A rental firm wants a battery carrier for row crops: a tracked chassis that straddles the row, is driven by radio, and takes the grower's own sprayer, camera or weeder across the top. Somebody new drives it every week, then it gets hosed down and put on a trailer. So changing it for another crop should take ordinary spanners, and a farm mechanic must be able to replace what wears. They'd take about 100 a year. Aim for a build cost of €6,500 with batteries.

It carries 100 kg at 3 to 4 km/h, and has to manage 8° slopes fully loaded. Track centres must go from 600 mm to 1.2 m. The crop needs 750 mm of free height at the lowest setting, and we need at least 250 mm of lift for taller crops. At the lowest setting it has to fit their trailers: 1.25 m along the direction of travel, 1.85 m across, 1.1 m high, and under 280 kg. They already stock rubber tracks 150 mm wide with 37 links of 60 mm pitch, and 48 V chargers, so use both. Plan on 1.6 kW of drive in total, with peaks of 110 N·m at each track's drive sprocket. Enclosures to IP55. I want a stop button on the machine, and if the radio drops out it must stand still within half a metre. A dead machine has to be pushable.

We'll build it at the welding and sheet-metal job shop. There's no money for moulds or press tools, and nothing there can machine a whole frame after welding, so expect the frames to be 2 or 3 mm out.

# The design

**What the row, the slope and the trailer ask**

I budget 215 kg for the machine, so it weighs 315 kg loaded.
- An 8° slope pulls back with 315 × 9.81 × sin 8° = 430 N.
- A nine-tooth sprocket moves the track 9 × 60 = 540 mm a turn, an effective radius of 86 mm. The 110 N·m peak is then 1.28 kN per track.
- Worst case for the portal: one track is blocked while the other pulls 1.28 kN.
- Worst case for a wheel station: it carries the whole weight on the battery side, about 185 kg, doubled for a bump, 3.6 kN.

**Keeping the row free**

1. *Two complete track units, joined only overhead.* One motor with a cross shaft would run through the crop. Each unit therefore has its own 800 W motor, and the machine steers by the difference in track speed.

2. *Tube sliding in tube for height and width.* Loose sets of posts get lost in rental. Four actuators would have to stay level, and they cost money. Instead, 40 × 2.5 mm posts slide in 50 × 3 mm posts, and two one-piece 1,570 mm beams slide in sleeves. All are drilled for M12 bolts at 50 mm pitch, 13 mm in the outer tubes and 15 mm in the inner ones.
   - With one track blocked, each beam takes 640 N fore and aft. At the widest setting 1,060 mm lies free between the sleeves: 640 × 530 / 2,870 mm³ (section at a hole) = 118 MPa, against 235 MPa yield. The units also try to pitch against each other. Fully raised, that adds up to 1,280 × 1,235 / 930 = 1.7 kN up or down on each beam, or 218 MPa: past yield in sum. How much the ground takes has to be worked out, and a stronger beam chosen, before a blocked-track test at the highest and widest setting.
   - Raised 300 mm, the posts still overlap by 185 mm. The beam then lies 375 mm above the outer post's mouth, so an inner post treated as a cantilever sees 640 × 375 / 2,870 = 84 MPa.

3. *Shims instead of machined frames.* The 44 mm bore leaves 2 mm on each side of the 40 mm tube, room for the weld seam and for crooked frames. Stainless shims, picked in pairs at the first fitting, take up 3 mm, and the bolts close the rest.

**Getting the drive out of the mud**

4. *Motor above the deck, chain down to the track.* A worm reducer directly on the sprocket shaft would lie at 220 mm height, project 92 mm into the row, and run at 4.05 km/h. In a cabinet on the 370 mm deck it stays dry, and the chain guard projects only 69 mm with its screw heads. A 2,500 rpm motor, a 20:1 worm and 17:19 chain sprockets give 112 rpm, or 3.6 km/h.
   - Rated torque is 3.06 × 20 × 19/17 × 0.75 = 51 N·m per track, so both pull 1.19 kN.
   - Peak chain pull is 110 / 0.0386 = 2.85 kN; an 08B chain breaks at about 18 kN.
   - The reducer stands close to the cabinet's inner wall, so the chain pulls only 32 mm from its hub. The 25 mm output shaft bends at 59 MPa.
   - Two jack screws slide the drive base to tension the chain.
   - The guard's rim is 57.5 mm deep and ends 5.5 mm from the skirt; a rim of 20 mm would leave 43 mm open beside the chain. A lip closes its lower end, which stands out past the skirt's edge. The lip also holds hose water 6 mm deep in the rim, which still needs a 5 mm drain hole at its lowest point. A screwed cover closes the skirt's window behind the guard. It must come off for the drive's foot bolts, so each tensioning of the chain means taking off guard, bracket and cover. The chain runs about 15 mm further in; ISO 13857 asks for 10 mm behind a slot of up to 6 mm. Welding can use up the last 0.5 mm, and a wider slot asks for 20 mm: the rim must go deeper, notched over the bracket's foot.

5. *A track shaft that goes in complete.* It runs in two 6205 bearings in aluminium housings. Each 4 mm skirt has a 34 mm slot open to the rear, so the assembled shaft enters from behind. The outer bearing locates it; the inner one floats by 2 mm, because the skirts are welded.

**Wheels that a farm can replace**

6. *Polyethylene discs on steel hubs.* Three 150 mm road wheel stations and a 230 mm idler carry each track, with a disc on each side of the guide lugs. A bearing pressed straight into polyethylene would loosen when warm, so steel hubs hold the 6204 bearings. An M12 screw moves the idler slide from −10 to +24 mm, and two pinch screws clamp it.

**Power, water and stopping**

7. *Four 12 V, 52 Ah lead-acid blocks.* Lithium would save weight but costs more, and the mass limit allows lead. The blocks stand in a tray on the near deck.

8. *Filtered air through each cabinet.* A fan draws air up through the deck and a filter. It leaves at the top, passes down behind a baffle and goes out low at the rear, so spray would have to climb against it. Estimated loss is 435 W in the near cabinet; at 18 W/K that is 24 K of rise.

9. *Brakes that close without power.* Each motor has a 2 N·m spring brake with a latching hand release. Each door has a stop button, since one on the near side alone would be out of reach from the far track. The two are in series, through two cores of the harness, and either cuts the contactor coil, brakes and controller enable. A lost radio signal drops them too, 0.1 s after the receiver's fail-safe acts.

**How the job shop makes it**
- Decks, skirts, cabinets, doors and gussets: laser-cut and folded sheet and plate, MIG welded and powder-coated. Tabs on the deck locate the skirts.
- Posts, rails, beams and the tubes of the wheel carriers: sawn stock tube, drilled in jigs where needed.
- Axle sleeves: reamed after welding, so that weld pull doesn't close the bores.
- Shafts, hubs, housings and wheel discs: turned. Track sprockets: milled from polyethylene plate.
- Filter boxes and drawers: printed in nylon powder, since 200 sets a year don't pay for a mould.
- Bought: tracks, chains, bearings, motors, reducers, brakes, controller, batteries, locks and handset.

**Assembly and service**
1. Weld and coat the housings, portal heads and wheel carriers; try the frames together and glue in the shims.
2. Fit filter box and drive through each cabinet door, and the electrics through the near one; fan and filter go in last.
3. Build wheels, tensioner and track shaft into the track, lower the housing over them, and bolt the skirts.
4. Fit and tension the chain, and tighten the drive's foot bolts. Slide the cover in behind the chain and screw it over the inner skirt's window, then fit the guard with its bracket, and the door.
5. Set the portal heads in the posts, slide in the crossbeams, and bolt them.
6. Tie the two motor cables under the rear beam with spare loops, for the width and height settings.
7. Set in the batteries and connect them last.

The filter drawer and fan slide out through the door without tools. Before the near unit is set much narrower, the harness tie must be slid along the beam.

**Check against the brief**
- 100 kg payload: met by calculation. All of it in the middle of one beam at 1,410 mm span, doubled for a bump, gives 165 MPa against 235. Clamps for the grower's tools aren't in the model yet.
- 3 to 4 km/h: met, 3.6.
- 8° loaded: met for pull, 430 N against 1.19 kN. Tipping isn't shown even at the lowest setting, where my limit of 10° must wait: a brake stop in reverse has 42 J, and down 8° about 30 J tip it. **Missed when fully raised**, where I limit it to 5°. The last road wheel is only 211 mm behind the loaded mass centre, so starts are ramped over 2.5 s and reverse runs at half speed. That wheel must move back; how far has to be worked out from a brake stop while reversing down 8° with the beams up, and the track's path changes with it.
- Track centres 600 to 1,200 mm: met, 510 to 1,410. Above 1,310 a sleeve has two bolts in its beam instead of three.
- Free height 750 mm plus 250: met in the middle of the row, about 850 under the cables, plus 300. At the edge beside the far unit there is no margin: a spare cable loop hangs to about 750, so slack must be tied up at each setting.
- Trailer: met. About 1.11 m long with the idler fully forward, 1.69 m across at the widest setting, and 0.98 m high with the tie tails.
- Under 280 kg: 215 kg by estimate, to be weighed.
- Stocked tracks: met. Stocked 48 V chargers: met only if they suit lead-acid and get a plug for this inlet, with its pilot pin linked to minus.
- 1.6 kW and 110 N·m: met for rated power, chain and shafts (96 MPa at most, bending and torsion together, against 305). The reducer sees 110 × 17/19 = 98 N·m at peak, and the motor 6.6 N·m, twice its rating; their suppliers must confirm that. Both peaks at once draw 84 A, which the 63 A breaker passes only briefly. The portal with one track blocked: open, as above.
- IP55: not shown. The inlet foam's 0.8 mm pores pass the test's dust, which is under 0.075 mm; a finer mat must go in before the dust and jet tests.
- Stop button: met, one on each side. Radio loss: the brakes give 1.04 kN, or 3.3 m/s², so about 0.3 m on the level and 0.4 m down an 8° slope, with 0.15 s for watchdog and brake. The receiver's own fail-safe delay comes on top, 0.1 m for each 0.1 s. On that slope half a metre leaves it only about 0.1 s, so the receiver must be chosen for that; to be tested.
- Pushable when dead: brakes latch open by hand; the push through the worm has to be worked out from its back-driving efficiency, then tested. If it locks, the drive needs a clutch.
- Ordinary spanners, parts a mechanic can replace: met, but the portal head must be supported while it is raised, and one bolt drawn for it also holds the battery bar. The instructions have the two bolts drawn from each post put through the inner post's free holes, just above the outer post, and moved along one at a time: they then catch a slipping head within 50 mm. Changing a track means lifting the unit off its running gear.
- Frames 2 to 3 mm out: covered on paper with nothing to spare; the first fitting must show whether holes and shims have to grow. Fore and aft the shims cover 3 mm. Sideways and in height it is the play in the bolt holes, and 13 mm holes throughout would cover only about 2 mm. With 15 mm holes in inner posts and beams it is 2 × (0.5 + 1.5) = 4 mm, of which coating and drilling may take 1.
- €6,500: not costed; a priced parts list has to show it. Lead-acid blocks, stock tube, and a standard reducer and chain serve it.

Trade-offs, which I accept:
- The wheels have no springs.
- All the batteries load one track.
- The free lane is about 320 mm narrower than the track centres.
- At rated output, 52 Ah / 39 A is 1.3 hours on paper, and less from lead-acid. This one stays open until the buyer says how long it must run.

Next, before any machine is released:
1. Settle the rear wheel's new place, which the model that follows doesn't have yet.
2. Deepen the chain guard's rim, then put the guard through a safety assessment.
3. Drill the drain hole in the guard's rim, which the model doesn't have yet either.
4. Choose the stronger beam and the finer inlet mat.

design.py (build123d, millimetres) builds the pieces and their assembly, and ends with product, the parts list, where each made piece names the folder of its shop programs. Its other words: bodies: what moves as one, the first standing still; joins: how the copies of a body hold; joints: a tree, each at 0 in the pose drawn; couples: gears, screws, belts and cables; rolls: how it runs on the floor; cables: drawn only; order: each copy with the way it comes from, and how far; show: about six seconds of the product at work; along: threaded on before the wire is fixed; slings: cloth or cord fast to two bodies; carries: the load of its use; yearly: how many are made in a year; spec: the ratings, loads, sizes and flows of such a product; drives: what moves each axis; tools: tool points with their payload. Part 1 of 4:

FILE: design.py
"""Tracked gantry straddle chassis: two 48 V rubber-track units under a bolted portal of square tube.

x runs from the idlers to the sprockets. The near unit, on -y, carries the batteries and the controls.
Within a unit, v is measured outward from the middle of its track.
"""
import math
from functools import cache

from build123d import *


NEAR, FAR = -1, 1
SIDES = (NEAR, FAR)
BOTH = (-1, 1)
CLEAR = {3: 3.4, 4: 4.5, 5: 5.5, 6: 6.6, 8: 9, 10: 11, 12: 13, 16: 17.5}  # clearance holes, ISO 273
PLATE, SHEET, WEB = 4, 2, 6  # stock: housings, covers, gussets
LEAD_IN = 0.5

# ---- Portal
HEIGHT, HALF_GAUGE, POST_X = 960, 455, 465
TUBE, TUBE_R, TUBE_WALL, RAIL_WALL = 50, 5, 3, 2  # stock tube, EN 10219
CORE, CORE_R, CORE_WALL = 40, 4, 2.5  # the tube that slides in the larger one; 2 a side is room for the seam, and for the scatter of stock and weldments
SHIM, SHIM_HOLE, SHIM_LAND, SHIM_BEVEL = (80, 30, 1.5), 14, 0.3, 20
HOLE_PITCH, GANTRY_BOLT = 50, 12
CORE_HOLE = 15  # in the inner tubes: with 13 in the outer ones, two joints give 4 sideways and in height, for crooked frames
DECK_Z, POST_L, POST_HOLES, POST_HOLE_EDGE = 370, 490, 10, 20
INNER_POST_L, INNER_POST_HOLES = 535, 10
RAIL_L, MID_RAIL_Z = 2 * POST_X - TUBE, 740
BEAM_L, BEAM_HOLES, BEAM_HOLE_EDGE = 1570, 13, 30
BEAM_Z, HEAD_Z = HEIGHT - TUBE / 2, HEIGHT - TUBE
SLEEVE_L, SLEEVE_HOLES, SLEEVE_OUT = 300, 6, 125
SLEEVE_BOLTS = (100, 50, -100)  # v of the three bolts in a sleeve
POST_HOLE_Z = [DECK_Z + POST_HOLE_EDGE + k * HOLE_PITCH for k in range(POST_HOLES)]
POST_BOLTS = POST_HOLE_Z[-2:]
FOOT_GUSSET, OUTER_GUSSET, INNER_GUSSET, RAIL_GUSSET = (62, 52), (88, 44), (134, 44), (30, 30)
GUSSET_TOE = 3
LIFT, SPREAD = (0, 300), (-200, 250)  # set in steps of one hole
DRAIN = 8  # under each post

# ---- Track housing
DECK_L, DECK_LIP, DECK_BEND = 1016, 20, 4
SKIRT_V = 92  # outer face of a skirt
INSIDE_V = SKIRT_V - PLATE
SKIRT_Z, NOSE_Z, NOSE_X = 211, 312, -359
NOTCH_X, NOTCH_Z = (-265, -203), 261
WINDOW_X, WINDOW_Z, TAB_PLAY = (227, 400), 343, 0.6
CHEEK_X, CHEEK_Z, TAIL_Z = (312, 345, 459), 167, (258, 273)
SHAFT_SLOT = 34
HANGER_X, HANGER_BOLT_Z, HANGER_BOLT = (-62, 262), 258, 16

# ---- Track, 150 x 60 x 37
TRACK_W, TRACK_PITCH, TRACK_LINKS = 150, 60, 37
BELT_T, BELT_EDGE_R, CORD = 18, 5, 4  # the aramid cord lies CORD under the running face
LUG_H, LUG_FLANK = 17, 4.5
LUG_TIP = [(-1, 17), (7, 17), (7, 36), (9, 36), (9, 46), (2, 46), (2, 69), (-7, 69), (-7, 52), (-9, 52), (-9, 40), (-1, 40)]
GUIDE_H, GUIDE_V, GUIDE_BASE, GUIDE_TIP = 35, (13, 31), 44, 18
DRIVE_HOLE = (28, 23)

# ---- Wheels
WHEEL_D, IDLER_D, WHEEL_X, IDLER_X = 150, 230, (-169, 26, 221), -367
WHEEL_Z, IDLER_Z = LUG_H + BELT_T + WHEEL_D / 2, LUG_H + BELT_T + IDLER_D / 2
DISC_V, WHEEL_HUB_V = (32.5, 62), (26, 68)
WHEEL_HUB_D, WHEEL_MOUTH_D, WHEEL_EDGE_R = 78, 52, 3
WHEEL_BEARING = (20, 47, 14, 28.6)  # 6204-2RS: bore, outside, width, inner ring
WHEEL_PRESS, WHEEL_RIB, WHEEL_RIB_D = 0.015, 4, 41  # the steel hub's seats, M7, and the rib between them
BARREL_D, BARREL_PRESS = 60, 0.1  # the hub in its disc
KNURL_V, KNURL_RISE = (38, 52), 0.3  # its ridges still grip when a disc at 55 C has grown by 0.3
WHEEL_WASHER, WHEEL_CLIP, WHEEL_CLIP_EDGE = (60.2, 75, 1), (57, 5.8, 2), 4.5  # DIN 988; DIN 471, 60 x 2: groove diameter, width, thickness, and the land behind it
WHEEL_CLIP_V = DISC_V[0] - WHEEL_WASHER[2]
WHEEL_BEARING_V = (WHEEL_HUB_V[0], WHEEL_HUB_V[0] + WHEEL_BEARING[2] + WHEEL_RIB)
CAP_V = WHEEL_BEARING_V[1] + WHEEL_BEARING[2]
CAP_D, CAP_T, CAP_STEP = 36, 4, 1
AXLE_D, AXLE_L = 19.97, 2 * CAP_V - 1  # short of the stack, so that the caps clamp it
AXLE_SLEEVE_D, AXLE_SLEEVE_HOLE, AXLE_SLEEVE_BORE, SPACER_D = 27.8, 28, 20, 28
END_BOLT, END_TAP = 10, 26

# ---- Wheel carrier and tensioner
SPINE_X, SPINE_Z = (-236, 295), 175
SPINE_R, SPINE_WALL = 7, 4  # stock tube, EN 10219
AXLE_BEAM_X = (-199, 251)
BLOCK_H = SPINE_Z - TUBE / 2 - WHEEL_Z - CORE / 2
HANGER_W, HANGER_T, HANGER_BEND, HANGER_H, HANGER_EAR_R, HANGER_PLAY = 60, 10, 12, 77, 22, 0.5  # the skirts spring in by the play
HANGER_Z = SPINE_Z + TUBE / 2
SLIDE_L, SLIDE_R, SLIDE_WALL, SLIDE_HEAD_L = 340, 7, 4, 70
SLIDE_V = (TUBE - CORE) / 2 - SPINE_WALL  # the pinch screws hold it against the spine's outer wall
PINCH_X, PINCH_SCREW, M8_PITCH = (-224, -72), (8, 16), 1.25
SLIDE_TOP = SPINE_Z + CORE / 2
BAR_W, TENSION_BAR_W, BAR_T = 30, 25, 12  # flat bar of the lugs; the narrower passes between the guide lugs of the track
TENSION_Z, TENSION_LUG_TOP, PUSH_X, SCREW_LUG_X, SCREW_LUG_HOLE = 220, 234, -254, -232, 15
TENSION_BOLT, TENSION_BOLT_L, TENSION_PLAY, THIN_NUT, M12_PITCH = 12, 70, 0.2, 6, 1.75
TENSION_TRAVEL = (-10, 24)  # back to fit the track, forward as it stretches

# ---- Track shaft
SPROCKET_X, SPROCKET_Z, SPROCKET_TEETH = 410, 220, 9
SPROCKET_R, SPROCKET_TIP_R, SPROCKET_T = 82, 99, 20
TOOTH_ROOT, TOOTH_TIP, TOOTH_FILLET = 24, 13, 5
HUB_D, HUB_FLANGE_D, HUB_FLANGE_T, HUB_TAIL, HUB_BORE = 48, 88, 10, 18, 30
HUB_BOLTS, HUB_BOLT_R, HUB_PLAY, CLAMP_RING_T = 6, 35, 0.1, 4
BOLT_SLEEVE, BOLT_SLEEVE_HOLE = (CLEAR[8], 13.1, SPROCKET_T), 13  # steel takes the bolts' load through the polyethylene
HUB_L = SPROCKET_T - 1 + HUB_FLANGE_T + HUB_TAIL
HUB_V = -SPROCKET_T / 2 - HUB_FLANGE_T - HUB_TAIL
SHAFT_BEARING = (25, 52, 15, 33.6)  # 6205-2RS
HOUSING_D, HOUSING_T, HOUSING_BOLTS = 102, 28, 58
HOUSING_LIP, HOUSING_RECESS, HOUSING_SEAT = 7, (44, 1.5), 52.02  # seat H7
SPIGOT = (31, SHAFT_SLOT - 0.2, 3)  # bore, outside, length; it seats in the end of the skirt's slot
CIRCLIP, CIRCLIP_GROOVE = (55, 4.7, 2), 2.15  # DIN 472, 52 x 2: groove diameter, width, thickness
BEARING_FLOAT = 2  # the outer bearing locates the shaft, and the inner one follows the gap between the welded skirts
FIXED_V = INSIDE_V - HOUSING_LIP - SHAFT_BEARING[2]
FLOATING_V = BEARING_FLOAT - FIXED_V
SEAT_D, SLIP_D, SHOULDER_D, COLLAR_D = 25.01, 24.98, 35, 30  # bearing seats k5
KEY_W, KEY_H, KEY_SINK, KEY_RISE = 8, 7, 4, 3.3  # DIN 6885 A
SHORT_KEY, LONG_KEY, HUB_KEY = 25, 70, 40
END_WASHER, HANGER_WASHER = (CLEAR[END_BOLT], 44, 5), (17, 36, 6)
SHAFT_END_V = SKIRT_V + 1

# ---- Chain drive, ISO 606 08B-1
CHAIN_PITCH, CHAIN_LINKS, ROLLER_D, CHAIN_INSIDE, LINK_H, LINK_T = 12.7, 56, 8.5, 7.75, 11.8, 1.5
PINION_TEETH, CHAIN_WHEEL_TEETH, CHAIN_HUB_L, CHAIN_TOOTH_W = 17, 19, 28, 7.2
CHAIN_FACE_V = -107  # both sprockets turn their teeth to the wall, so that the chain runs close to the bearings
CHAIN_V = CHAIN_FACE_V - CHAIN_TOOTH_W / 2
CHAIN_END_V = CHAIN_FACE_V - CHAIN_HUB_L
CHAIN_CENTRES = (CHAIN_LINKS - (PINION_TEETH + CHAIN_WHEEL_TEETH) / 2) / 2 * CHAIN_PITCH
GUARD_R, GUARD_V, GUARD_RIM, GUARD_SEAM = 60, -157, 57.5, 0.5  # the rim ends 5.5 from the skirt, just over the bracket's foot
GUARD_LIP = (8, 16)  # its width, and how far it runs up both sides
WINDOW_COVER = [(221, 328), (396, 328), (396, 355), (404, 358), (404, 369), (221, 369)]  # x and z; it passes the bracket's foot
COVER_SCREWS = [(240, 335), (370, 335)]
GUARD_HOLES, BRACKET_T, BRACKET_TOP, BRACKET_FOOT = (110, 190), 5, 100, 60
BRACKET_ACROSS = (-12, 47, 78)  # from the chain's centre line: free edge, riser, toe
BRACKET_BOLT_AT, BRACKET_PIN_AT, BRACKET_PIN = 68, 20, (5, 8)  # the pin keeps it from turning
BRACKET_RISE = -GUARD_V - SHEET - SKIRT_V

# ---- Motor and worm reducer (size 050, 20:1)
WORM_RATIO, WORM_CENTRES, GEAR_FOOT, GEAR_TOP, GEAR_HALF_L, GEAR_HALF_W, GEAR_FLANGE_X = 20, 50, 60, 84, 60, 43, 80
GEAR_HUB_V, GEAR_FEET, GEAR_FOOT_T = 46, (80, 70), 7
GEAR_V = -33  # against the cabinet's back: the chain pulls 32 from the hub, 1.3 kN rated and 2.9 kN peak, and bends the shaft by 59 MPa at most
MOTOR_FRAME, MOTOR_D, MOTOR_L, MOTOR_FLANGE_T, MOTOR_PCD, MOTOR_PILOT = 110, 100, 102, 10, 130, 85
MOTOR_SHAFT, MOTOR_SHAFT_L, MOTOR_TAIL = 14, 30, 10
BRAKE_D, BRAKE_L, BRAKE_PCD = 84, 28, 72
RELEASE_AT, RELEASE_PIN, RELEASE_L, RELEASE_SWING = 14, 6, 97, 10  # the brake's hand lever
RELEASE_D, LEVER_SWITCH = 8, (14, 16, 7)  # its handle, and the switch that the handle holds closed
LEVER_SWITCH_AT = BRAKE_D / 2 + LEVER_SWITCH[0] - 2  # its outer face, from the motor's axis
POWER_SOCKET_AT, HALL_SOCKET_AT, SOCKET_FACE = 35, 78, 58
BASE_T, BASE_X, BASE_V, BASE_LIP_H = 6, (240, 400), (-84, 48), 41
BASE_TRAVEL, BASE_SHIFT = 13, -3.5  # its length and middle; it takes up 2% of wear in the chain
OUTPUT_Z = DECK_Z + BASE_T + GEAR_FOOT
OUTPUT_X = SPROCKET_X - math.sqrt(CHAIN_CENTRES**2 - (OUTPUT_Z - SPROCKET_Z) ** 2)
CHAIN_SLANT = math.degrees(math.atan2(SPROCKET_Z - OUTPUT_Z, SPROCKET_X - OUTPUT_X))
MOTOR_X, MOTOR_Z = OUTPUT_X - GEAR_FLANGE_X, OUTPUT_Z + WORM_CENTRES
FEET = [(OUTPUT_X + i * GEAR_FEET[0] / 2, GEAR_V + j * GEAR_FEET[1] / 2) for i in BOTH for j in BOTH]
JACK_X, JACK_V, JACK_Z, JACK_LUG_H, JACK_L = 467, 40, 405, 70, 90

# ---- Cabinets
CAB_X, CAB_H, CAB_BEND = (76, 438), 250, 2
CAB_L, CAB_TOP = CAB_X[1] - CAB_X[0], DECK_Z + CAB_H
BACK_V = -SKIRT_V + SHEET  # inner face of the cabinet's back
DOOR_X, DOOR_Z, DOOR_W, DOOR_H, DOOR_GAP, DOOR_LAP, DOOR_R = 267, 500, 292, 205, 2, 6, 3
STOP_RIM, GASKET_T, GASKET_LAP = (20, 10), 3, 4
DOOR_RIB_H, DOOR_RIB_T, DOOR_RIB_R = 8, 3, 3  # ribs on edge inside the door
DOOR_RIB_X, DOOR_RIB_Z, CROSS_RIB_X = (145, 400), (424, 584), 352
DOOR_SWING, CHECK_D, CHECK_KNOT, CHECK_BEND = 110, 3, 7, 6  # a cord checks the door
CHECK_LUG, CHECK_EYE = (17, 27, 3), (10, 20)
CHECK_FEET = ((190, SKIRT_V - SHEET, 470), (290, INSIDE_V - SHEET, 391))  # x, v and z of the lugs on door and frame
HINGE_X, HINGE_RISE, HINGE_SIZE, HINGE_HOLES, LEAF_T, KNUCKLE_D = DOOR_X - (DOOR_W + DOOR_GAP) / 2, 75, 40, 25, 4, 9
HINGE_V = SKIRT_V + KNUCKLE_D / 2 + 0.5
HINGE_Z = (DOOR_Z - HINGE_RISE, DOOR_Z + HINGE_RISE)
LATCH_X, LATCH_Z, LATCH_PLATE, LATCH_CUT, LATCH_DEPTH, LATCH_SPINDLE, LATCH_SCREWS = 382, 489, (90, 29), (78, 22), 14, 14, (-8, -28)
CAM_T, CAM_W, CAM_DEPTH = 4, 18, LATCH_DEPTH + 3
STOP_X, STOP_Z, STOP_HOLE, STOP_PINS, STOP_HEAD_D, STOP_OUT, STOP_STROKE = 165, 561, 22.5, 44, 40, 46, 4
POWER_V, POWER_Z, POWER_HOLE = -47, 576, 19.2
CHARGE_V, CHARGE_Z, CHARGE_CUT, CHARGE_SCREWS, CHARGE_FLANGE = 51, 572, (42, 24), 52, (61, 30, 6)
SEAL_SEAT = 1.6  # 2 mm rubber, squeezed
FEED_Z, FEED_SLOT, LEAD_V, AERIAL_V = 415, (66, 18), 12, 26
BEND, LEAD_D, AERIAL_D = 3.2, 6, 1.5  # a cable's bend radius, in diameters
GAP_X, LEAD_Z = CAB_X[0] - 5, FEED_Z - 5.5  # the battery leads run down beside the cabinet, and turn in
MOUTH_H = 70  # the rear wall stops so far short of the deck
GLAND_V, GLAND_Z, GLAND_D, GLAND_L = -58, 490, 32, 28  # every plug of the harness passes its hole
GLAND_SOCKET = (GLAND_D, 36, 32)
THIN_D, THIN_Z, THICK_D, THICK_Z = 7, GLAND_Z + 7, 10, GLAND_Z - 5  # the two harness cables in the gland
SHAFT_WINDOW, RUBBER_LAP = (36 + BASE_TRAVEL, 36), 6
WINDOW_GASKET_GAP, WINDOW_GASKET_W, WINDOW_GASKET_T = 4, 14, 20

# ---- Cooling air: in through the deck and the filter; out at the top, down behind a baffle and under the rear wall
FAN_X, FAN_V, FAN, FAN_BORE, FAN_LEAD = 168, -46, (80, 25), 76, 34
INLET_V, INLET_SLOT, INLET_PITCH, INLET_SLOTS, SPLASH_GUARD = -39, (84, 11), 15, 4, (132, 144, 18)
PRINT_WALL, PRINT_GAP = 2, 0.5  # sintered nylon
INLET_MAT, MAT_LEDGE = (92, 76, 8), 4
DRAWER = (INLET_MAT[0] + 2 * PRINT_WALL, INLET_MAT[1] + 2 * PRINT_WALL, INLET_MAT[2] + PRINT_WALL)
DRAWER_FRONT_H, DRAWER_GRIP = 24, (40, 6, 3)
CATCH_ARM, CATCH_AT, CATCH_BARB, CATCH_Z, CATCH_SLIT = 20, 22, 0.6, (5, 9), 1
FAN_FLOOR = DRAWER[2] + PRINT_GAP + 2 * PRINT_WALL
BOX_SCREWS, BOX_FLANGE, BOX_FLANGE_T, GRILLE = (112, 56), 122, 4, (7.5, 9.5, 8)  # grille: slot, pitch, number
BAFFLE_X, BAFFLE_FOLD_V, BAFFLE_ANGLE = 405, 61, 45
OUTLET, OUTLET_V, OUTLET_Z, OUTLET_MAT_T, WEEP = (130, 44), -13, 584, 8, (12, 4)
JACK_GROMMET = (7.5, 12, 14, 1.5)  # bore, neck, flange and its thickness

# ---- Batteries, 4 x 12 V 52 Ah
BATTERY_X0, BATTERY_PITCH, BATTERY = -426, 123, (122, 220, 150)
LID_BAND, LID_CROWN, TERMINAL_X, TERMINAL_V, TERMINAL_H = 14, 12, 42, -90, 8
FUSE, SPRING_WASHER, LUG_T = (20, 20, 11), (6.4, 12, 0.5), 2
FUSE_BUSH = (6.4, 8.2, 14, 2)  # bore, sleeve, flange and its thickness
BATTERY_X = [BATTERY_X0 + (k + 0.5) * BATTERY_PITCH for k in range(4)]
BATTERY_Z = DECK_Z + SHEET
LID_Z = BATTERY_Z + BATTERY[2]
BATTERY_TOP, TERMINAL_Z = LID_Z + LID_BAND + LID_CROWN, LID_Z + LID_BAND + TERMINAL_H
TRAY_X, TRAY, TRAY_BEND, TRAY_WINDOW = BATTERY_X0 + 2 * BATTERY_PITCH, (502, 229, 25), 2, (420, 110)
CLAMP_ANGLE, CLAMP_WALL, TAB_T, PAD_T, PAD_SQUEEZE = 20, 3, 3, 3, 1
CLAMP_X = (-POST_X + TUBE / 2 + TAB_T, CAB_X[0] - TAB_T)
CLAMP_Z, CLAMP_BOLT_Z = BATTERY_TOP + PAD_T - PAD_SQUEEZE, POST_HOLE_Z[4]
WELD_NUT = (8, 12, 11, 8)  # M6, blind: pilot, body, height, depth of thread
TAB_W, TAB_H, TAB_BOLTS, TAB_SLOT = 38, 56, 20, 5  # the slots follow the batteries' height

# ---- Electrics
SHELF_X, SHELF_Z, SHELF_T, SHELF_BEND, SHELF_FRONT, SHELF_FLANGE = (130, BAFFLE_X - 2), 548, 3, 4, 44, 45
SHELF_TOP = SHELF_Z + SHELF_T
STUD_X, STUD_Z = (146, 388), 583
CONTROLLER, CONTROLLER_X, CONTROLLER_V, CONTROLLER_SCREWS = (160, 112, 40), 284, -24, (150, 90)
CONTROLLER_STUDS = (-60, -45, -30, -8, 8, 30, 45, 60)  # near motor U V W, battery - and +, far motor U V W
BOARD, BOARD_X, BOARD_V, BOARD_HOLES, BOARD_LIFT = (70, 120, 1.6), 167, -18, (60, 110), 8
BOARD_SOCKETS = {"supply": (28, -42), "charger": (22, 42), "contactor": (-29, 42), "stop": (-29, 27), "start": (-29, -2), "receiver": (17, -55),
                 "near drive": (-16.5, 54), "controller": (0, 46), "far drive": (16.5, 54)}  # x and v from its middle
RECEIVER, RECEIVER_X, RECEIVER_V = (26, 44, 14), 381, -58
PANEL_W, PANEL_H, PANEL_V, PANEL_RELIEF = 36, 134, -22, 3  # the shelf's tab for breaker and contactor, which faces the door
SWITCHGEAR_X, BREAKER_Z, CONTACTOR_Z = SHELF_X[1] - PANEL_W / 2, 506, 444
BREAKER, BREAKER_SCREWS, BREAKER_STUDS = (34, 44, 40), 56, 26
CONTACTOR, CONTACTOR_SCREWS, CONTACTOR_STUDS = (36, 48), 46, 18
POST_D, POST_H, POST_TAP = 10, 10, 12  # their M6 terminal posts
POST_FUSE, POST_FUSE_AT, POST_FUSE_TANG = (16, 12, 22), 24, 1.5  # the holder's body, and its middle from the post

# ---- Handset and harness
HANDSET_X, HANDSET_V, STICK_X, STICK_V, HANDSET_FACE, HANDSET_SEAM = 276, -5, -14, 50, 58, 36
SCREEN_X, KEYS_V, TOGGLE_X = 56, 49, -60
HANDSET_JACK, HANDSET_FIN_V, HANDSET_GRIP = (32, 27), 70, (52, 4.5, 7)  # jack: x, z; grip: first groove, pitch, number
HANDSET_ROWS = [(-96, 44, 28, 46), (-88, 110, 23, 53), (-70, 170, 19, 57), (-20, 176, 16, 58), (40, 172, 14, 56), (86, 160, 13, 51), (94, 144, 17, 47)]  # x, width, underside, top
TIE_Y, TIE_W, TIE_T, BUNDLE_D = (-212, 290), 5, 1.3, 30


# ======================================================================= helpers
def outline(corners):
    """A polygon; a third number rounds that corner."""
    turn = sum(a[0] * b[1] - b[0] * a[1] for a, b in zip(corners, corners[1:] + corners[:1]))
    with BuildSketch() as sketch:
        Polygon(*[c[:2] for c in (corners if turn > 0 else corners[::-1])], align=None)
        for x, y, radius in (c for c in corners if len(c) == 3):
            fillet(sketch.vertices().sort_by_distance((x, y, 0))[0], radius)
    return sketch.sketch


def turned(corners):
    """The solid of revolution about z of a half section, given as (radius, z)."""
    with BuildPart() as part:
        with BuildSketch(Plane.XZ):
            add(outline(corners))
        revolve(axis=Axis.Z)
    return part.part


@cache
def ring(bore, outside, height):
    with BuildPart() as part:
        Cylinder(outside / 2, height, align=ON_FLOOR)
        if bore:
            Hole(bore / 2)
    return part.part


def polar(radius, degrees, centre=(0, 0)):
    return centre[0] + radius * math.cos(math.radians(degrees)), centre[1] + radius * math.sin(math.radians(degrees))


def wraps(wheels):
    """A band laid anticlockwise round wheels (x, z, radius): the angles at which it meets and leaves each."""
    leave = [math.degrees(math.atan2(b[1] - a[1], b[0] - a[0]) - math.acos((a[2] - b[2]) / math.dist(a[:2], b[:2]))) for a, b in zip(wheels, wheels[1:] + wheels[:1])]
    return [(leave[k - 1], leave[k - 1] + (leave[k] - leave[k - 1]) % 360) for k in range(len(wheels))]


def band(wheels, grow=0):
    """The face inside such a band, grow outside the wheels."""
    ends = [[polar(w[2] + grow, a, w) for a in (on, (on + off) / 2, off)] for w, (on, off) in zip(wheels, wraps(wheels))]
    with BuildSketch() as sketch:
        with BuildLine():
            for arc, following in zip(ends, ends[1:] + ends[:1]):
                ThreePointArc(*arc)
                Line(arc[2], following[0])
        make_face()
    return sketch.sketch


def links(wheels, pitch, per_turn, count, shift=0):
    """count even places (x, z, outward angle) along such a band, the first where it meets the first wheel; per_turn: links that a whole turn of each wheel takes."""
    angles, runs = wraps(wheels), []
    for k, (wheel, (on, off)) in enumerate(zip(wheels, angles)):
        following = wheels[(k + 1) % len(wheels)]
        a, b = polar(wheel[2], off, wheel), polar(following[2], off, following)
        runs.append(((off - on) / 360 * per_turn[k], lambda f, w=wheel, on=on, off=off: (*polar(w[2], on + f * (off - on), w), on + f * (off - on))))
        runs.append((math.dist(a, b) / pitch, lambda f, a=a, b=b, off=off: (a[0] + f * (b[0] - a[0]), a[1] + f * (b[1] - a[1]), off)))
    total, places = sum(length for length, _ in runs), []
    for n in range(count):
        left = (n + shift) * total / count
        for length, place in runs:
            if left <= length:
                places.append(place(left / length))
                break
            left -= length
    return places


def pitch_radius(teeth):
    return CHAIN_PITCH / 2 / math.sin(math.pi / teeth)


TRACK_WHEELS = [(SPROCKET_X, SPROCKET_Z, SPROCKET_R), (IDLER_X, IDLER_Z, IDLER_D / 2), (WHEEL_X[-1], WHEEL_Z, WHEEL_D / 2)]
TRACK_PER_TURN = [2 * math.pi * (w[2] + CORD) / TRACK_PITCH for w in TRACK_WHEELS]
TRACK_PHASE = 0.45  # of a pitch
CHAIN_WHEELS = [(SPROCKET_X, SPROCKET_Z, pitch_radius(CHAIN_WHEEL_TEETH)), (OUTPUT_X, OUTPUT_Z, pitch_radius(PINION_TEETH))]
CHAIN_PER_TURN = [CHAIN_WHEEL_TEETH, PINION_TEETH]
SHAFT_ANGLE = links(TRACK_WHEELS, TRACK_PITCH, TRACK_PER_TURN, TRACK_LINKS, TRACK_PHASE)[2][2]  # a tooth in its hole
ROLLERS = links(CHAIN_WHEELS, CHAIN_PITCH, CHAIN_PER_TURN, CHAIN_LINKS, (SHAFT_ANGLE - wraps(CHAIN_WHEELS)[0][0]) * CHAIN_WHEEL_TEETH / 360 % 1)
OUTPUT_ANGLE = max(ROLLERS, key=lambda roller: roller[1])[2]  # a roller in its seat
BRACKET_BOLT = polar(BRACKET_BOLT_AT, CHAIN_SLANT + 90, polar(sum(GUARD_HOLES) / 2, CHAIN_SLANT, (OUTPUT_X, OUTPUT_Z)))
BRACKET_PINS = [polar(k * BRACKET_PIN_AT, CHAIN_SLANT, BRACKET_BOLT) for k in BOTH]
ON_FLOOR = (Align.CENTER, Align.CENTER, Align.MIN)
HANGING = (Align.CENTER, Align.CENTER, Align.MAX)


# ======================================================================= sawn tube and bar
def square_tube(size, radius, wall, length, holes=(), hole_d=CLEAR[GANTRY_BOLT]):
    """Along z from 0, drilled through along x."""
    with BuildPart() as tube:
        with BuildSketch():
            RectangleRounded(size, size, radius)
            RectangleRounded(size - 2 * wall, size - 2 * wall, radius - wall, mode=Mode.SUBTRACT)
        extrude(amount=length)
        if holes:
            with BuildSketch(Plane.YZ):
                with Locations([(0, z) for z in holes]):
                    Circle(hole_d / 2)
            extrude(amount=size, both=True, mode=Mode.SUBTRACT)
    return tube.part


def hole_row(first, count):
    return [first + k * HOLE_PITCH for k in range(count)]


@cache
def make_outer_post():
    return square_tube(TUBE, TUBE_R, TUBE_WALL, POST_L, hole_row(POST_HOLE_EDGE, POST_HOLES))


@cache
def make_inner_post():
    first = POST_HOLE_Z[-INNER_POST_HOLES] - (HEAD_Z - INNER_POST_L)
    return square_tube(CORE, CORE_R, CORE_WALL, INNER_POST_L, hole_row(first, INNER_POST_HOLES), CORE_HOLE)


@cache
def make_rail():
    return square_tube(TUBE, TUBE_R, RAIL_WALL, RAIL_L)


@cache
def make_sleeve():
    return square_tube(TUBE, TUBE_R, TUBE_WALL, SLEEVE_L, hole_row(HOLE_PITCH / 2, SLEEVE_HOLES))


@cache
def make_crossbeam():
    row = hole_row(BEAM_HOLE_EDGE, BEAM_HOLES)
    return square_tube(CORE, CORE_R, CORE_WALL, BEAM_L, row + [BEAM_L - z for z in row], CORE_HOLE)


@cache
def make_spine():
    with BuildPart() as spine:
        add(square_tube(TUBE, SPINE_R, SPINE_WALL, SPINE_X[1] - SPINE_X[0]))
        with Locations([Plane((-TUBE / 2, 0, x - SPINE_X[0]), z_dir=(-1, 0, 0)) for x in PINCH_X]):
            Hole(CLEAR[PINCH_SCREW[0]] / 2, TUBE / 2)
    return spine.part


@cache
def make_axle_beam():
    return square_tube(CORE, CORE_R, CORE_WALL, AXLE_BEAM_X[1] - AXLE_BEAM_X[0], [x - AXLE_BEAM_X[0] for x in WHEEL_X], AXLE_SLEEVE_HOLE)


@cache
def make_tension_slide():
    return square_tube(CORE, SLIDE_R, SLIDE_WALL, SLIDE_L)


@cache
def make_slide_head():
    return square_tube(CORE, CORE_R, CORE_WALL, SLIDE_HEAD_L, [IDLER_Z - SLIDE_TOP + SLIDE_HEAD_L], AXLE_SLEEVE_HOLE)


@cache
def make_beam_block():
    """A slice of rectangular tube between spine and axle beam, open to the sides."""
    with BuildPart() as block:
        with BuildSketch():
            RectangleRounded(CORE, BLOCK_H, CORE_R)
            RectangleRounded(CORE - 2 * CORE_WALL, BLOCK_H - 2 * CORE_WALL, CORE_R - CORE_WALL, mode=Mode.SUBTRACT)
        extrude(amount=CORE - 2 * CORE_R)
    return block.part


def lug(width, height, hole_z, hole):
    with BuildPart() as bar:
        Box(BAR_T, width, height, align=ON_FLOOR)
        with Locations(Plane.YZ.offset(BAR_T / 2)), Locations((0, hole_z)):
            Hole(hole / 2)
    return bar.part


@cache
def make_jack_lug():
    return lug(BAR_W, JACK_LUG_H, JACK_Z - DECK_Z, 8)  # tapped


@cache
def make_screw_lug():
    return lug(TENSION_BAR_W, TENSION_LUG_TOP - HANGER_Z, TENSION_Z - HANGER_Z, SCREW_LUG_HOLE)


@cache
def make_push_lug():
    return lug(TENSION_BAR_W, TENSION_LUG_TOP - SLIDE_TOP, TENSION_Z - SLIDE_TOP, TENSION_BOLT)  # tapped


@cache
def make_battery_bar():
    with BuildPart() as bar:
        with BuildSketch():
            Rectangle(CLAMP_ANGLE, CLAMP_WALL, align=Align.MIN)
            Rectangle(CLAMP_WALL, CLAMP_ANGLE, align=Align.MIN)
        extrude(amount=CLAMP_X[1] - CLAMP_X[0])
    return bar.part


# ======================================================================= laser-cut plate
def gusset(size):
    with BuildPart() as plate:
        with BuildSketch():
            Polygon((0, 0), (size[0], 0), (size[0], GUSSET_TOE), (GUSSET_TOE, size[1]), (0, size[1]), align=None)
        extrude(amount=WEB)
    return plate.part


@cache
def make_foot_gusset():
    return gusset(FOOT_GUSSET)


@cache
def make_outer_gusset():
    return gusset(OUTER_GUSSET)


@cache
def make_inner_gusset():
    return gusset(INNER_GUSSET)


@cache
def make_rail_gusset():
    return gusset(RAIL_GUSSET)


@cache
def make_shim():
    """Glued inside both drilled walls at each mouth of posts and sleeves; its bevels lead the inner tube in, and the bolts draw up the last 0.5.

    The frames are tried together first. Each pair is then picked from 0 to 3 thick, 3 together, and so makes up for 3 of error in the 930 between two mouths.
    """
    length, width, thickness = SHIM
    end, bevel = length / 2, (thickness - SHIM_LAND) / math.tan(math.radians(SHIM_BEVEL))
    with BuildPart() as shim:
        with BuildSketch(Plane.XZ):
            add(outline([(-end, 0), (end, 0), (end, SHIM_LAND), (end - bevel, thickness), (bevel - end, thickness), (-end, SHIM_LAND)]))
        extrude(amount=width / 2, both=True)
        with GridLocations(HOLE_PITCH, 0, 2, 1):
            Hole(SHIM_HOLE / 2)
    return shim.part


def skirt(bracket_hole):
    """Drawn in the product's x and z. The slot to the rear lets the track shaft go in complete."""
    end, slot = DECK_L / 2, SHAFT_SLOT / 2
    corners = [(-end, DECK_Z), (-end, NOSE_Z, 3), (NOSE_X, SKIRT_Z, 5),
               (NOTCH_X[0], SKIRT_Z, 8), (NOTCH_X[0], NOTCH_Z, 16), (NOTCH_X[1], NOTCH_Z, 16), (NOTCH_X[1], SKIRT_Z, 8),
               (CHEEK_X[0], SKIRT_Z, 30), (CHEEK_X[1], CHEEK_Z, 45), (CHEEK_X[2], CHEEK_Z, 32), (CHEEK_X[2], TAIL_Z[0], 6),
               (end, TAIL_Z[1], 50), (end, DECK_Z),
               (WINDOW_X[1], DECK_Z), (WINDOW_X[1], WINDOW_Z, 8), (WINDOW_X[0], WINDOW_Z, 8), (WINDOW_X[0], DECK_Z)]
    with BuildPart() as plate:
        with BuildSketch():
            add(outline(corners))
            with Locations((SPROCKET_X, SPROCKET_Z)):
                Circle(slot, mode=Mode.SUBTRACT)
                Rectangle(CHEEK_X[2] - SPROCKET_X, SHAFT_SLOT, align=(Align.MIN, Align.CENTER), mode=Mode.SUBTRACT)
                with GridLocations(HOUSING_BOLTS, HOUSING_BOLTS, 2, 2):
                    Circle(CLEAR[8] / 2, mode=Mode.SUBTRACT)
            with Locations([(x, HANGER_BOLT_Z) for x in HANGER_X]):
                Circle(CLEAR[HANGER_BOLT] / 2, mode=Mode.SUBTRACT)
            if bracket_hole:
                with Locations(BRACKET_BOLT):
                    Circle(CLEAR[8] / 2, mode=Mode.SUBTRACT)
                with Locations(COVER_SCREWS):
                    Circle(5 / 2, mode=Mode.SUBTRACT)  # tapped M5
                with Locations(BRACKET_PINS):
                    Circle(CLEAR[5] / 2, mode=Mode.SUBTRACT)
        extrude(amount=PLATE)
    return plate.part


@cache
def make_outer_skirt():
    return skirt(False)


@cache
def make_inner_skirt():
    return skirt(True)


@cache
def make_track_sprocket():
    """Its teeth enter the holes along the middle of the track."""
    root = math.sqrt(SPROCKET_R**2 - (TOOTH_ROOT / 2) ** 2)
    with BuildPart() as sprocket:
        with BuildSketch() as face:
            Circle(SPROCKET_R)
            with PolarLocations(0, SPROCKET_TEETH):
                add(outline([(root, -TOOTH_ROOT / 2), (SPROCKET_TIP_R, -TOOTH_TIP / 2, 3), (SPROCKET_TIP_R, TOOTH_TIP / 2, 3), (root, TOOTH_ROOT / 2)]))
            fillet([p for p in face.vertices() if abs(math.hypot(p.X, p.Y) - SPROCKET_R) < 0.01], TOOTH_FILLET)
            Circle((HUB_D + HUB_PLAY) / 2, mode=Mode.SUBTRACT)
            with PolarLocations(HUB_BOLT_R, HUB_BOLTS, 30):
                Circle(BOLT_SLEEVE_HOLE / 2, mode=Mode.SUBTRACT)
        extrude(amount=SPROCKET_T)
    return sprocket.part


@cache
def make_clamp_ring():
    """Holds the track sprocket to its hub, and is bolted down on the steel sleeves."""
    with BuildPart() as plate:
        with BuildSketch():
            Circle(HUB_FLANGE_D / 2)
            Circle(HUB_D / 2, mode=Mode.SUBTRACT)
            with PolarLocations(HUB_BOLT_R, HUB_BOLTS, 30):
                Circle(CLEAR[8] / 2, mode=Mode.SUBTRACT)
        extrude(amount=CLAMP_RING_T)
    return plate.part


@cache
def make_guard_face():
    with BuildPart() as plate:
        with BuildSketch():
            with Locations((CHAIN_CENTRES / 2, 0)):
                SlotCenterToCenter(CHAIN_CENTRES, 2 * GUARD_R)
            with Locations([(x, 0) for x in GUARD_HOLES]):
                Circle(CLEAR[5] / 2, mode=Mode.SUBTRACT)
        extrude(amount=SHEET)
    return plate.part


@cache
def make_guard_lip():
    """Welded on the edge of the guard's rim, round the lower end that stands out past the skirt."""
    width, run = GUARD_LIP
    with BuildPart() as lip:
        with BuildSketch():
            with Locations((CHAIN_CENTRES / 2, 0)):
                SlotCenterToCenter(CHAIN_CENTRES, 2 * GUARD_R)
                SlotCenterToCenter(CHAIN_CENTRES, 2 * (GUARD_R - width), mode=Mode.SUBTRACT)
            with Locations((CHAIN_CENTRES - run, 0)):
                Rectangle(2 * CHAIN_CENTRES, 3 * GUARD_R, align=(Align.MAX, Align.CENTER), mode=Mode.SUBTRACT)
        extrude(amount=PLATE)
    return lip.part


@cache
def make_window_cover():
    """Closes the inner skirt's window, behind the chain. Drawn in the product's x and z; for the drive's foot bolts it slides out to the front, once guard and bracket are off."""
    with BuildPart() as cover:
        with BuildSketch():
            add(outline(WINDOW_COVER))
            with Locations(COVER_SCREWS):
                Circle(CLEAR[5] / 2, mode=Mode.SUBTRACT)
        extrude(amount=SHEET)
    return cover.part


def cabinet_wall():
    bend = CAB_BEND + SHEET
    return outline([(CAB_X[0], DECK_Z), (CAB_X[1], DECK_Z), (CAB_X[1], CAB_TOP, bend), (CAB_X[0], CAB_TOP, bend)])


def hinge_screws(leaf):
    """x and z of the screws in the leaves on the frame (-1) or on the door (1)."""
    return [(HINGE_X + leaf * HINGE_HOLES / 2, z + k * HINGE_HOLES / 2) for z in HINGE_Z for k in BOTH]


def cabinet_back(studs):
    with BuildPart() as plate:
        with BuildSketch():
            add(cabinet_wall())
            with Locations((OUTPUT_X + BASE_SHIFT, OUTPUT_Z)):
                SlotOverall(*SHAFT_WINDOW, mode=Mode.SUBTRACT)
            if studs:
                with Locations([(x, STUD_Z) for x in STUD_X]):
                    Circle(5 / 2, mode=Mode.SUBTRACT)  # flush clinch studs M5
        extrude(amount=SHEET)
    return plate.part


@cache
def make_near_cabinet_back():
    return cabinet_back(True)


@cache
def make_far_cabinet_back():
    return cabinet_back(False)


@cache
def make_door_frame():
    with BuildPart() as plate:
        with BuildSketch():
            add(cabinet_wall())
            with Locations((DOOR_X, DOOR_Z)):
                RectangleRounded(DOOR_W + 2 * DOOR_GAP, DOOR_H + 2 * DOOR_GAP, DOOR_R + DOOR_GAP, mode=Mode.SUBTRACT)
            with Locations(hinge_screws(-1)):
                Circle(5 / 2, mode=Mode.SUBTRACT)  # tapped M5
        extrude(amount=PLATE)
    return plate.part


def door_ring(rim, lap, thickness, tapped=()):
    with BuildPart() as ring:
        with BuildSketch():
            RectangleRounded(DOOR_W + 2 * rim[0], DOOR_H + 2 * rim[1], DOOR_R)
            RectangleRounded(DOOR_W - 2 * lap, DOOR_H - 2 * lap, DOOR_R, mode=Mode.SUBTRACT)
            for x, z in tapped:
                with Locations((x - DOOR_X, z - DOOR_Z)):
                    Circle(5 / 2, mode=Mode.SUBTRACT)  # M5, in line with the frame
        extrude(amount=thickness)
    return ring.part


@cache
def make_door_stop():
    return door_ring(STOP_RIM, DOOR_LAP, SHEET, hinge_screws(-1))


@cache
def make_door_gasket():
    """Soft EPDM sponge, ASTM D1056 2A1: squeezed by a third at 30 kPa, it pushes on the door with 120 N."""
    return door_ring((1, 1), GASKET_LAP, GASKET_T)


@cache
def make_check_lug():
    width, height, thickness = CHECK_LUG
    with BuildPart() as plate:
        with BuildSketch():
            add(outline([(0, 0), (width, 0, 5), (width, height, 5), (0, height)]))
            with Locations(CHECK_EYE):
                Circle(CLEAR[4] / 2, mode=Mode.SUBTRACT)
        extrude(amount=thickness)
    return plate.part


@cache
def make_door():
    """Both doors carry a stop button."""
    with BuildPart() as plate:
        with BuildSketch():
            with Locations((DOOR_X, DOOR_Z)):
                RectangleRounded(DOOR_W, DOOR_H, DOOR_R)
            with Locations((LATCH_X, LATCH_Z)):
                SlotOverall(*LATCH_CUT, rotation=90, mode=Mode.SUBTRACT)
            with Locations((STOP_X, STOP_Z)):
                Circle(STOP_HOLE / 2, mode=Mode.SUBTRACT)  # IEC 60947-5-1, 22 mm
                with GridLocations(STOP_PINS, 0, 2, 1):
                    Circle(CLEAR[3] / 2, mode=Mode.SUBTRACT)
            with Locations(hinge_screws(1)):
                Circle(6.4 / 2, mode=Mode.SUBTRACT)  # clinch nuts M5
        extrude(amount=SHEET)
    return plate.part


def door_strip(length):
    """Stands on its edge along x, stitch-welded inside the door, and holds it flat on its gasket."""
    with BuildPart() as strip:
        with BuildSketch():
            add(outline([(0, 0), (length, 0), (length, DOOR_RIB_H, DOOR_RIB_R), (0, DOOR_RIB_H, DOOR_RIB_R)]))
        extrude(amount=DOOR_RIB_T)
    return strip.part


@cache
def make_door_rib():
    return door_strip(DOOR_RIB_X[1] - DOOR_RIB_X[0])


@cache
def make_door_cross_rib():
    return door_strip(DOOR_RIB_Z[1] - DOOR_RIB_Z[0] - DOOR_RIB_T)


@cache
def make_window_gasket():
    """Soft EPDM sponge, squeezed by 30% between the cabinet's back and the reducer's case. Nothing turns on it: the shaft has the reducer's own lip seal."""
    opening = [size + 2 * WINDOW_GASKET_GAP for size in SHAFT_WINDOW]
    with BuildPart() as gasket:
        with BuildSketch():
            SlotOverall(*[size + 2 * WINDOW_GASKET_W for size in opening])
            SlotOverall(*opening, mode=Mode.SUBTRACT)
        extrude(amount=WINDOW_GASKET_T)
    return gasket.part


@cache
def make_end_washer():
    return ring(*END_WASHER)


@cache
def make_hanger_washer():
    return ring(*HANGER_WASHER)


@cache
def make_stop_seal():
    """Covers the stop button's three holes from inside the door."""
    with BuildPart() as patch:
        with BuildSketch():
            SlotOverall(STOP_PINS + 10, STOP_HOLE + 12)
            Circle(22 / 2, mode=Mode.SUBTRACT)
        extrude(amount=SHEET)
    return patch.part


@cache
def make_wall_blank():
    """Closes the three openings that the far cabinet doesn't use. Drawn in its v and z."""
    top, bottom = POWER_Z + POWER_HOLE / 2 + RUBBER_LAP, FEED_Z - FEED_SLOT[1] / 2 - RUBBER_LAP
    with BuildPart() as blank:
        with BuildSketch(), Locations((0, (top + bottom) / 2)):
            RectangleRounded(2 * (CHARGE_V + RUBBER_LAP) + CHARGE_CUT[0], top - bottom, 5)
        extrude(amount=SHEET)
    return blank.part


@cache
def make_inlet_mat():
    """Washable open-cell foam, 30 pores an inch."""
    with BuildPart() as mat:
        Box(*INLET_MAT, align=ON_FLOOR)
    return mat.part


@cache
def make_outlet_mat():
    """The same foam over the baffle's window. Only filtered air passes it; it keeps dust and insects out while the fan stands."""
    with BuildPart() as mat:
        Box(*[size + 2 * RUBBER_LAP for size in OUTLET], OUTLET_MAT_T, align=ON_FLOOR)
    return mat.part


@cache
def make_socket_gasket():
    with BuildPart() as gasket:
        with BuildSketch():
            RectangleRounded(*CHARGE_FLANGE)
            RectangleRounded(*CHARGE_CUT, 2, mode=Mode.SUBTRACT)
            with GridLocations(CHARGE_SCREWS, 0, 2, 1):
                Circle(CLEAR[3] / 2, mode=Mode.SUBTRACT)
        extrude(amount=SHEET)
    return gasket.part


def tab(holes, size):
    with BuildPart() as plate:
        with BuildSketch():
            add(outline([(-TAB_W / 2, 0), (TAB_W / 2, 0), (TAB_W / 2, TAB_H, 5), (-TAB_W / 2, TAB_H, 5)]))
            with Locations([(v, CLAMP_BOLT_Z - CLAMP_Z) for v in holes]):
                SlotCenterToCenter(TAB_SLOT, CLEAR[size], rotation=90, mode=Mode.SUBTRACT)
        extrude(amount=TAB_T)
    return plate.part


@cache
def make_post_tab():
    return tab([0], GANTRY_BOLT)


@cache
def make_cabinet_tab():
    return tab([-TAB_BOLTS / 2, TAB_BOLTS / 2], 6)


@cache
def make_battery_pad():  # EPDM sponge, squeezed by a third
    with BuildPart() as pad:
        Box(len(BATTERY_X) * BATTERY_PITCH, CLAMP_ANGLE, PAD_T, align=ON_FLOOR)
    return pad.part


# ======================================================================= bent plate
def channel(width, legs, thickness, bend):
    """A U section standing on y = 0, width over its legs."""
    a, b = width / 2, width / 2 - thickness
    return outline([(-a, legs), (-a, 0, bend + thickness), (a, 0, bend + thickness), (a, legs), (b, legs), (b, thickness, bend), (-b, thickness, bend), (-b, legs)])


def ell(foot, leg, thickness, bend):
    """An L section with its heel at the origin."""
    return outline([(0, 0, bend + thickness), (foot, 0), (foot, thickness), (thickness, thickness, bend), (thickness, leg), (0, leg)])


def grid(x, v, spacing):
    return [(x + i * spacing[0] / 2, v + j * spacing[1] / 2) for i in BOTH for j in BOTH]


BOX_HOLES = grid(FAN_X, FAN_V, BOX_SCREWS)

@cache
def make_near_deck():
    """Face down, in its unit's x and v, with its ends turned up. The foot slots let the drive slide to tension the chain; the others let the cooling air in."""
    with BuildPart() as deck:
        with BuildSketch(Plane.XZ):
            add(channel(DECK_L, DECK_LIP, PLATE, DECK_BEND))
        extrude(amount=INSIDE_V, both=True)
        with Locations((sum(WINDOW_X) / 2, 0, 0)):
            Box(WINDOW_X[1] - WINDOW_X[0] - TAB_PLAY, 2 * SKIRT_V, PLATE, align=ON_FLOOR)  # tabs that locate the skirts, and close the cabinet's floor
        with BuildSketch():
            with Locations([(x + BASE_SHIFT, v) for x, v in FEET]):
                SlotCenterToCenter(BASE_TRAVEL, CLEAR[8])
            with GridLocations(2 * POST_X, 0, 2, 1):
                Circle(DRAIN / 2)
            with Locations((FAN_X, INLET_V)), GridLocations(0, INLET_PITCH, 1, INLET_SLOTS):
                SlotOverall(*INLET_SLOT)
            with Locations(BOX_HOLES):
                Circle(4 / 2)  # tapped M4
        extrude(amount=PLATE, mode=Mode.SUBTRACT)
    return deck.part


def mirrored(piece):
    with BuildPart() as other:
        add(mirror(piece, Plane.XZ, mode=Mode.PRIVATE))
    return other.part


@cache
def make_far_deck():
    return mirrored(make_near_deck())


@cache
def make_splash_guard():
    """A shallow U under the air inlet, open toward the skirts, that keeps the track's spray off the filter."""
    length, width, depth = SPLASH_GUARD
    with BuildPart() as guard:
        with BuildSketch(Plane.XZ):
            add(channel(length, depth, SHEET, SHEET))
        extrude(amount=width / 2, both=True)
    return guard.part


@cache
def make_hanger():
    """Passes under the upper run of the track, and ties both skirts to the spine. The bolts end within its ears, so the track sags freely between them."""
    with BuildPart() as hanger:
        with BuildSketch(Plane.XZ):
            add(channel(2 * (INSIDE_V - HANGER_PLAY), HANGER_H, HANGER_T, HANGER_BEND))
        extrude(amount=HANGER_W / 2, both=True)
        fillet(hanger.edges().filter_by(Axis.X).group_by(Axis.Z)[-1], HANGER_EAR_R)
        with Locations(Plane.YZ.offset(INSIDE_V)), Locations((0, HANGER_BOLT_Z - HANGER_Z)):
            Hole(HANGER_BOLT / 2)  # tapped M16, and tightened to 100 N m
    return hanger.part


@cache
def make_near_drive_base():
    """Its heel is at the origin, and y is its unit's v. The jack screws push on the lip.

    Bolted steel on steel, it covers the deck's foot slots; what seeps under it stays on the floor, 175 below the shelf, and drains by the baffle's weep notch.
    """
    with BuildPart() as base:
        with BuildSketch(Plane.XZ.offset(-BASE_V[1])):
            add(ell(BASE_X[1] - BASE_X[0], BASE_LIP_H, BASE_T, 8))
        extrude(amount=BASE_V[1] - BASE_V[0])
        with Locations([(BASE_X[1] - x, v, BASE_T) for x, v in FEET]):
            Hole(CLEAR[8] / 2)
    return base.part


@cache
def make_far_drive_base():
    return mirrored(make_near_drive_base())


@cache
def make_guard_bracket():
    """A Z that reaches over the rear run of the chain; x runs across the chain, and the foot lies on z = 0."""
    free, riser, toe = BRACKET_ACROSS
    t, top = BRACKET_T, BRACKET_RISE
    with BuildPart() as bracket:
        with BuildSketch(Plane.XZ):
            add(outline([(toe, 0), (toe, t), (riser + t, t, t), (riser + t, top, 2 * t), (free, top), (free, top - t), (riser, top - t, t), (riser, 0, 2 * t)]))
        extrude(amount=BRACKET_FOOT / 2, both=True)
        with Locations((0, 0, top)):
            Box(-2 * free, BRACKET_TOP, t, align=HANGING)
            with GridLocations(0, GUARD_HOLES[1] - GUARD_HOLES[0], 1, 2):
                Hole(5 / 2, t)  # tapped M5
        with Locations((BRACKET_BOLT_AT, 0, t)):
            Hole(CLEAR[8] / 2, t)
            with GridLocations(0, 2 * BRACKET_PIN_AT, 1, 2):
                Hole(BRACKET_PIN[0] / 2, t)  # reamed
    return bracket.part


@cache
def make_guard_rim():
    """A strip rolled round both ends of the guard, with its seam in one side."""
    with BuildPart() as rim:
        with BuildSketch():
            with Locations((CHAIN_CENTRES / 2, 0)):
                SlotCenterToCenter(CHAIN_CENTRES, 2 * GUARD_R)
                SlotCenterToCenter(CHAIN_CENTRES, 2 * (GUARD_R - SHEET), mode=Mode.SUBTRACT)
            with Locations((CHAIN_CENTRES / 2, GUARD_R)):
                Rectangle(GUARD_SEAM, 3 * SHEET, mode=Mode.SUBTRACT)
        extrude(amount=GUARD_RIM)
    return rim.part


def cabinet_shell(fitted):
    """Front wall, top and rear wall of the far cabinet, in its unit's x, v and z; fitted adds the screw holes of the near one."""
    with BuildPart() as shell:
        with BuildSketch(Plane.XZ.offset(-BACK_V)):
            with Locations(Location((sum(CAB_X) / 2, CAB_TOP), 180)):
                add(channel(CAB_L, CAB_H, SHEET, CAB_BEND))
        extrude(amount=INSIDE_V - BACK_V, dir=(0, 1, 0))
        with BuildSketch(Plane.YZ.offset(CAB_X[0])):
            with Locations((POWER_V, POWER_Z)):
                Circle(POWER_HOLE / 2)
            with Locations((0, FEED_Z)):
                SlotOverall(*FEED_SLOT)
            with Locations((CHARGE_V, CHARGE_Z)):
                RectangleRounded(*CHARGE_CUT, 2)
                if fitted:
                    with GridLocations(CHARGE_SCREWS, 0, 2, 1):
                        Circle(4.2 / 2)  # clinch nuts M3
            if fitted:
                with Locations((0, CLAMP_BOLT_Z)), GridLocations(TAB_BOLTS, 0, 2, 1):
                    Circle((WELD_NUT[0] + 0.3) / 2)
        extrude(amount=SHEET, mode=Mode.SUBTRACT)
        with BuildSketch(Plane.YZ.offset(CAB_X[1])):
            with Locations((0, DECK_Z)):
                Rectangle(2 * SKIRT_V, 2 * MOUTH_H)
            with Locations((GLAND_V, GLAND_Z)):
                Circle((GLAND_D + 0.5) / 2)  # EN 62444 M32
        extrude(amount=-SHEET, mode=Mode.SUBTRACT)
    return shell.part


@cache
def make_far_cabinet_shell():
    return cabinet_shell(False)


@cache
def make_near_cabinet_shell():
    return mirrored(cabinet_shell(True))


@cache
def make_far_baffle():
    """The cabinet's real rear wall, from deck to roof, in its unit's x, v and z. Its fold passes behind the latch to the door frame.

    The air leaves by the window at its top and goes down behind the outer wall, so water at the mouth would have to climb 120 against it.
    """
    slant, half = math.radians(BAFFLE_ANGLE), math.radians(BAFFLE_ANGLE / 2)
    tip = (BAFFLE_X + (INSIDE_V - BAFFLE_FOLD_V) * math.tan(slant), INSIDE_V)
    with BuildPart() as baffle:
        with BuildSketch(Plane.XY.offset(DECK_Z)):
            add(outline([(BAFFLE_X, BACK_V), (BAFFLE_X, BAFFLE_FOLD_V, CAB_BEND + SHEET), tip, polar(SHEET, -BAFFLE_ANGLE, tip),
                         (BAFFLE_X + SHEET, BAFFLE_FOLD_V - SHEET * math.tan(half), CAB_BEND), (BAFFLE_X + SHEET, BACK_V)]))
        extrude(amount=CAB_H - SHEET)
        with Locations(Location((*tip, DOOR_Z), (0, 0, -BAFFLE_ANGLE))):
            Box(3 * SHEET, 2 * SHEET / math.cos(slant), DOOR_H + 2 * STOP_RIM[1] + 1, mode=Mode.SUBTRACT)  # room for the door stop
        with BuildSketch(Plane.YZ.offset(BAFFLE_X)):
            with Locations((OUTLET_V, OUTLET_Z)):
                RectangleRounded(*OUTLET, 5)
            with Locations((GLAND_V, GLAND_Z)):
                Circle((GLAND_SOCKET[1] + 0.3) / 2)
            with Locations([(k * JACK_V, JACK_Z) for k in BOTH]):
                Circle(JACK_GROMMET[1] / 2)
            with Locations((0, DECK_Z)):
                RectangleRounded(WEEP[0], 2 * WEEP[1], 2)  # the cabinet's drain, in the lee of the post
        extrude(amount=SHEET, mode=Mode.SUBTRACT)
    return baffle.part


@cache
def make_near_baffle():
    return mirrored(make_far_baffle())


@cache
def make_battery_tray():
    """A pan with four rims and open corners."""
    length, width, rim = TRAY
    corner = 2 * (TRAY_BEND + SHEET + 1)
    with BuildPart() as tray:
        with BuildSketch(Plane.XZ):
            add(channel(length, rim, SHEET, TRAY_BEND))
        extrude(amount=(width - corner) / 2, both=True)
        with BuildSketch(Plane.YZ):
            add(channel(width, rim, SHEET, TRAY_BEND))
        extrude(amount=(length - corner) / 2, both=True)
        with BuildSketch():
            RectangleRounded(*TRAY_WINDOW, 10)
        extrude(amount=SHEET, mode=Mode.SUBTRACT)
    return tray.part


CONTROLLER_HOLES = grid(CONTROLLER_X, CONTROLLER_V, CONTROLLER_SCREWS)
BOARD_POSTS = grid(BOARD_X, BOARD_V, BOARD_HOLES)
SWITCHGEAR_HOLES = [(SWITCHGEAR_X, z + k * span / 2) for z, span in ((BREAKER_Z, BREAKER_SCREWS), (CONTACTOR_Z, CONTACTOR_SCREWS)) for k in BOTH]


@cache
def make_shelf():
    """Carries the electrics over the near motor, and spreads the controller's heat. Drawn in the near unit's x and y, its underside on z = 0."""
    with BuildPart() as shelf:
        with BuildSketch(Plane((SHELF_X[1], -BACK_V, 0), x_dir=(0, -1, 0), z_dir=(-1, 0, 0))):
            add(ell(SHELF_FRONT - BACK_V, SHELF_FLANGE, SHELF_T, SHELF_BEND))
        extrude(amount=SHELF_X[1] - SHELF_X[0])
        notch = SHELF_T + SHELF_BEND + PANEL_RELIEF
        with Locations((SHELF_X[1], notch - PANEL_V, 0)):
            Box(PANEL_W + PANEL_RELIEF, SHELF_FRONT - PANEL_V + notch, SHELF_T, align=(Align.MAX, Align.MAX, Align.MIN), mode=Mode.SUBTRACT)
        with Locations((SHELF_X[1], -BACK_V, 0)):
            Box(OUTLET_MAT_T, notch, SHELF_FLANGE, align=(Align.MAX, Align.MAX, Align.MIN), mode=Mode.SUBTRACT)  # the flange passes the outlet mat
        with BuildSketch(Plane((SHELF_X[1], -PANEL_V, SHELF_T), x_dir=(0, 1, 0), z_dir=(-1, 0, 0))):
            add(ell(notch, PANEL_H + SHELF_T, SHELF_T, SHELF_BEND))
        extrude(amount=PANEL_W)
        with Locations([(x, -v, SHELF_T) for x, v in CONTROLLER_HOLES]):
            Hole(5.4 / 2)  # clinch nuts M4
        with Locations(Plane.XZ), Locations([(x, z - SHELF_Z) for x, z in SWITCHGEAR_HOLES]):
            Hole(5.4 / 2)
        with Locations([(x, -v, SHELF_T) for x, v in BOARD_POSTS]):
            Hole(4.2 / 2)  # clinch standoffs M3
        with Locations(Plane.XZ), Locations([(x, STUD_Z - SHELF_Z) for x in STUD_X]):
            Hole(CLEAR[5] / 2)
    return shelf.part


@cache
def make_interface_board():
    with BuildPart() as board:
        with BuildSketch():
            Rectangle(*BOARD[:2])
            with GridLocations(*BOARD_HOLES, 2, 2):
                Circle(3.2 / 2, mode=Mode.SUBTRACT)
        extrude(amount=BOARD[2])
    return board.part


# ======================================================================= printed pieces
def mat_window():
    with BuildSketch() as sketch:
        RectangleRounded(INLET_MAT[0] - 2 * MAT_LEDGE, INLET_MAT[1] - 2 * MAT_LEDGE, 3)
    return sketch.sketch
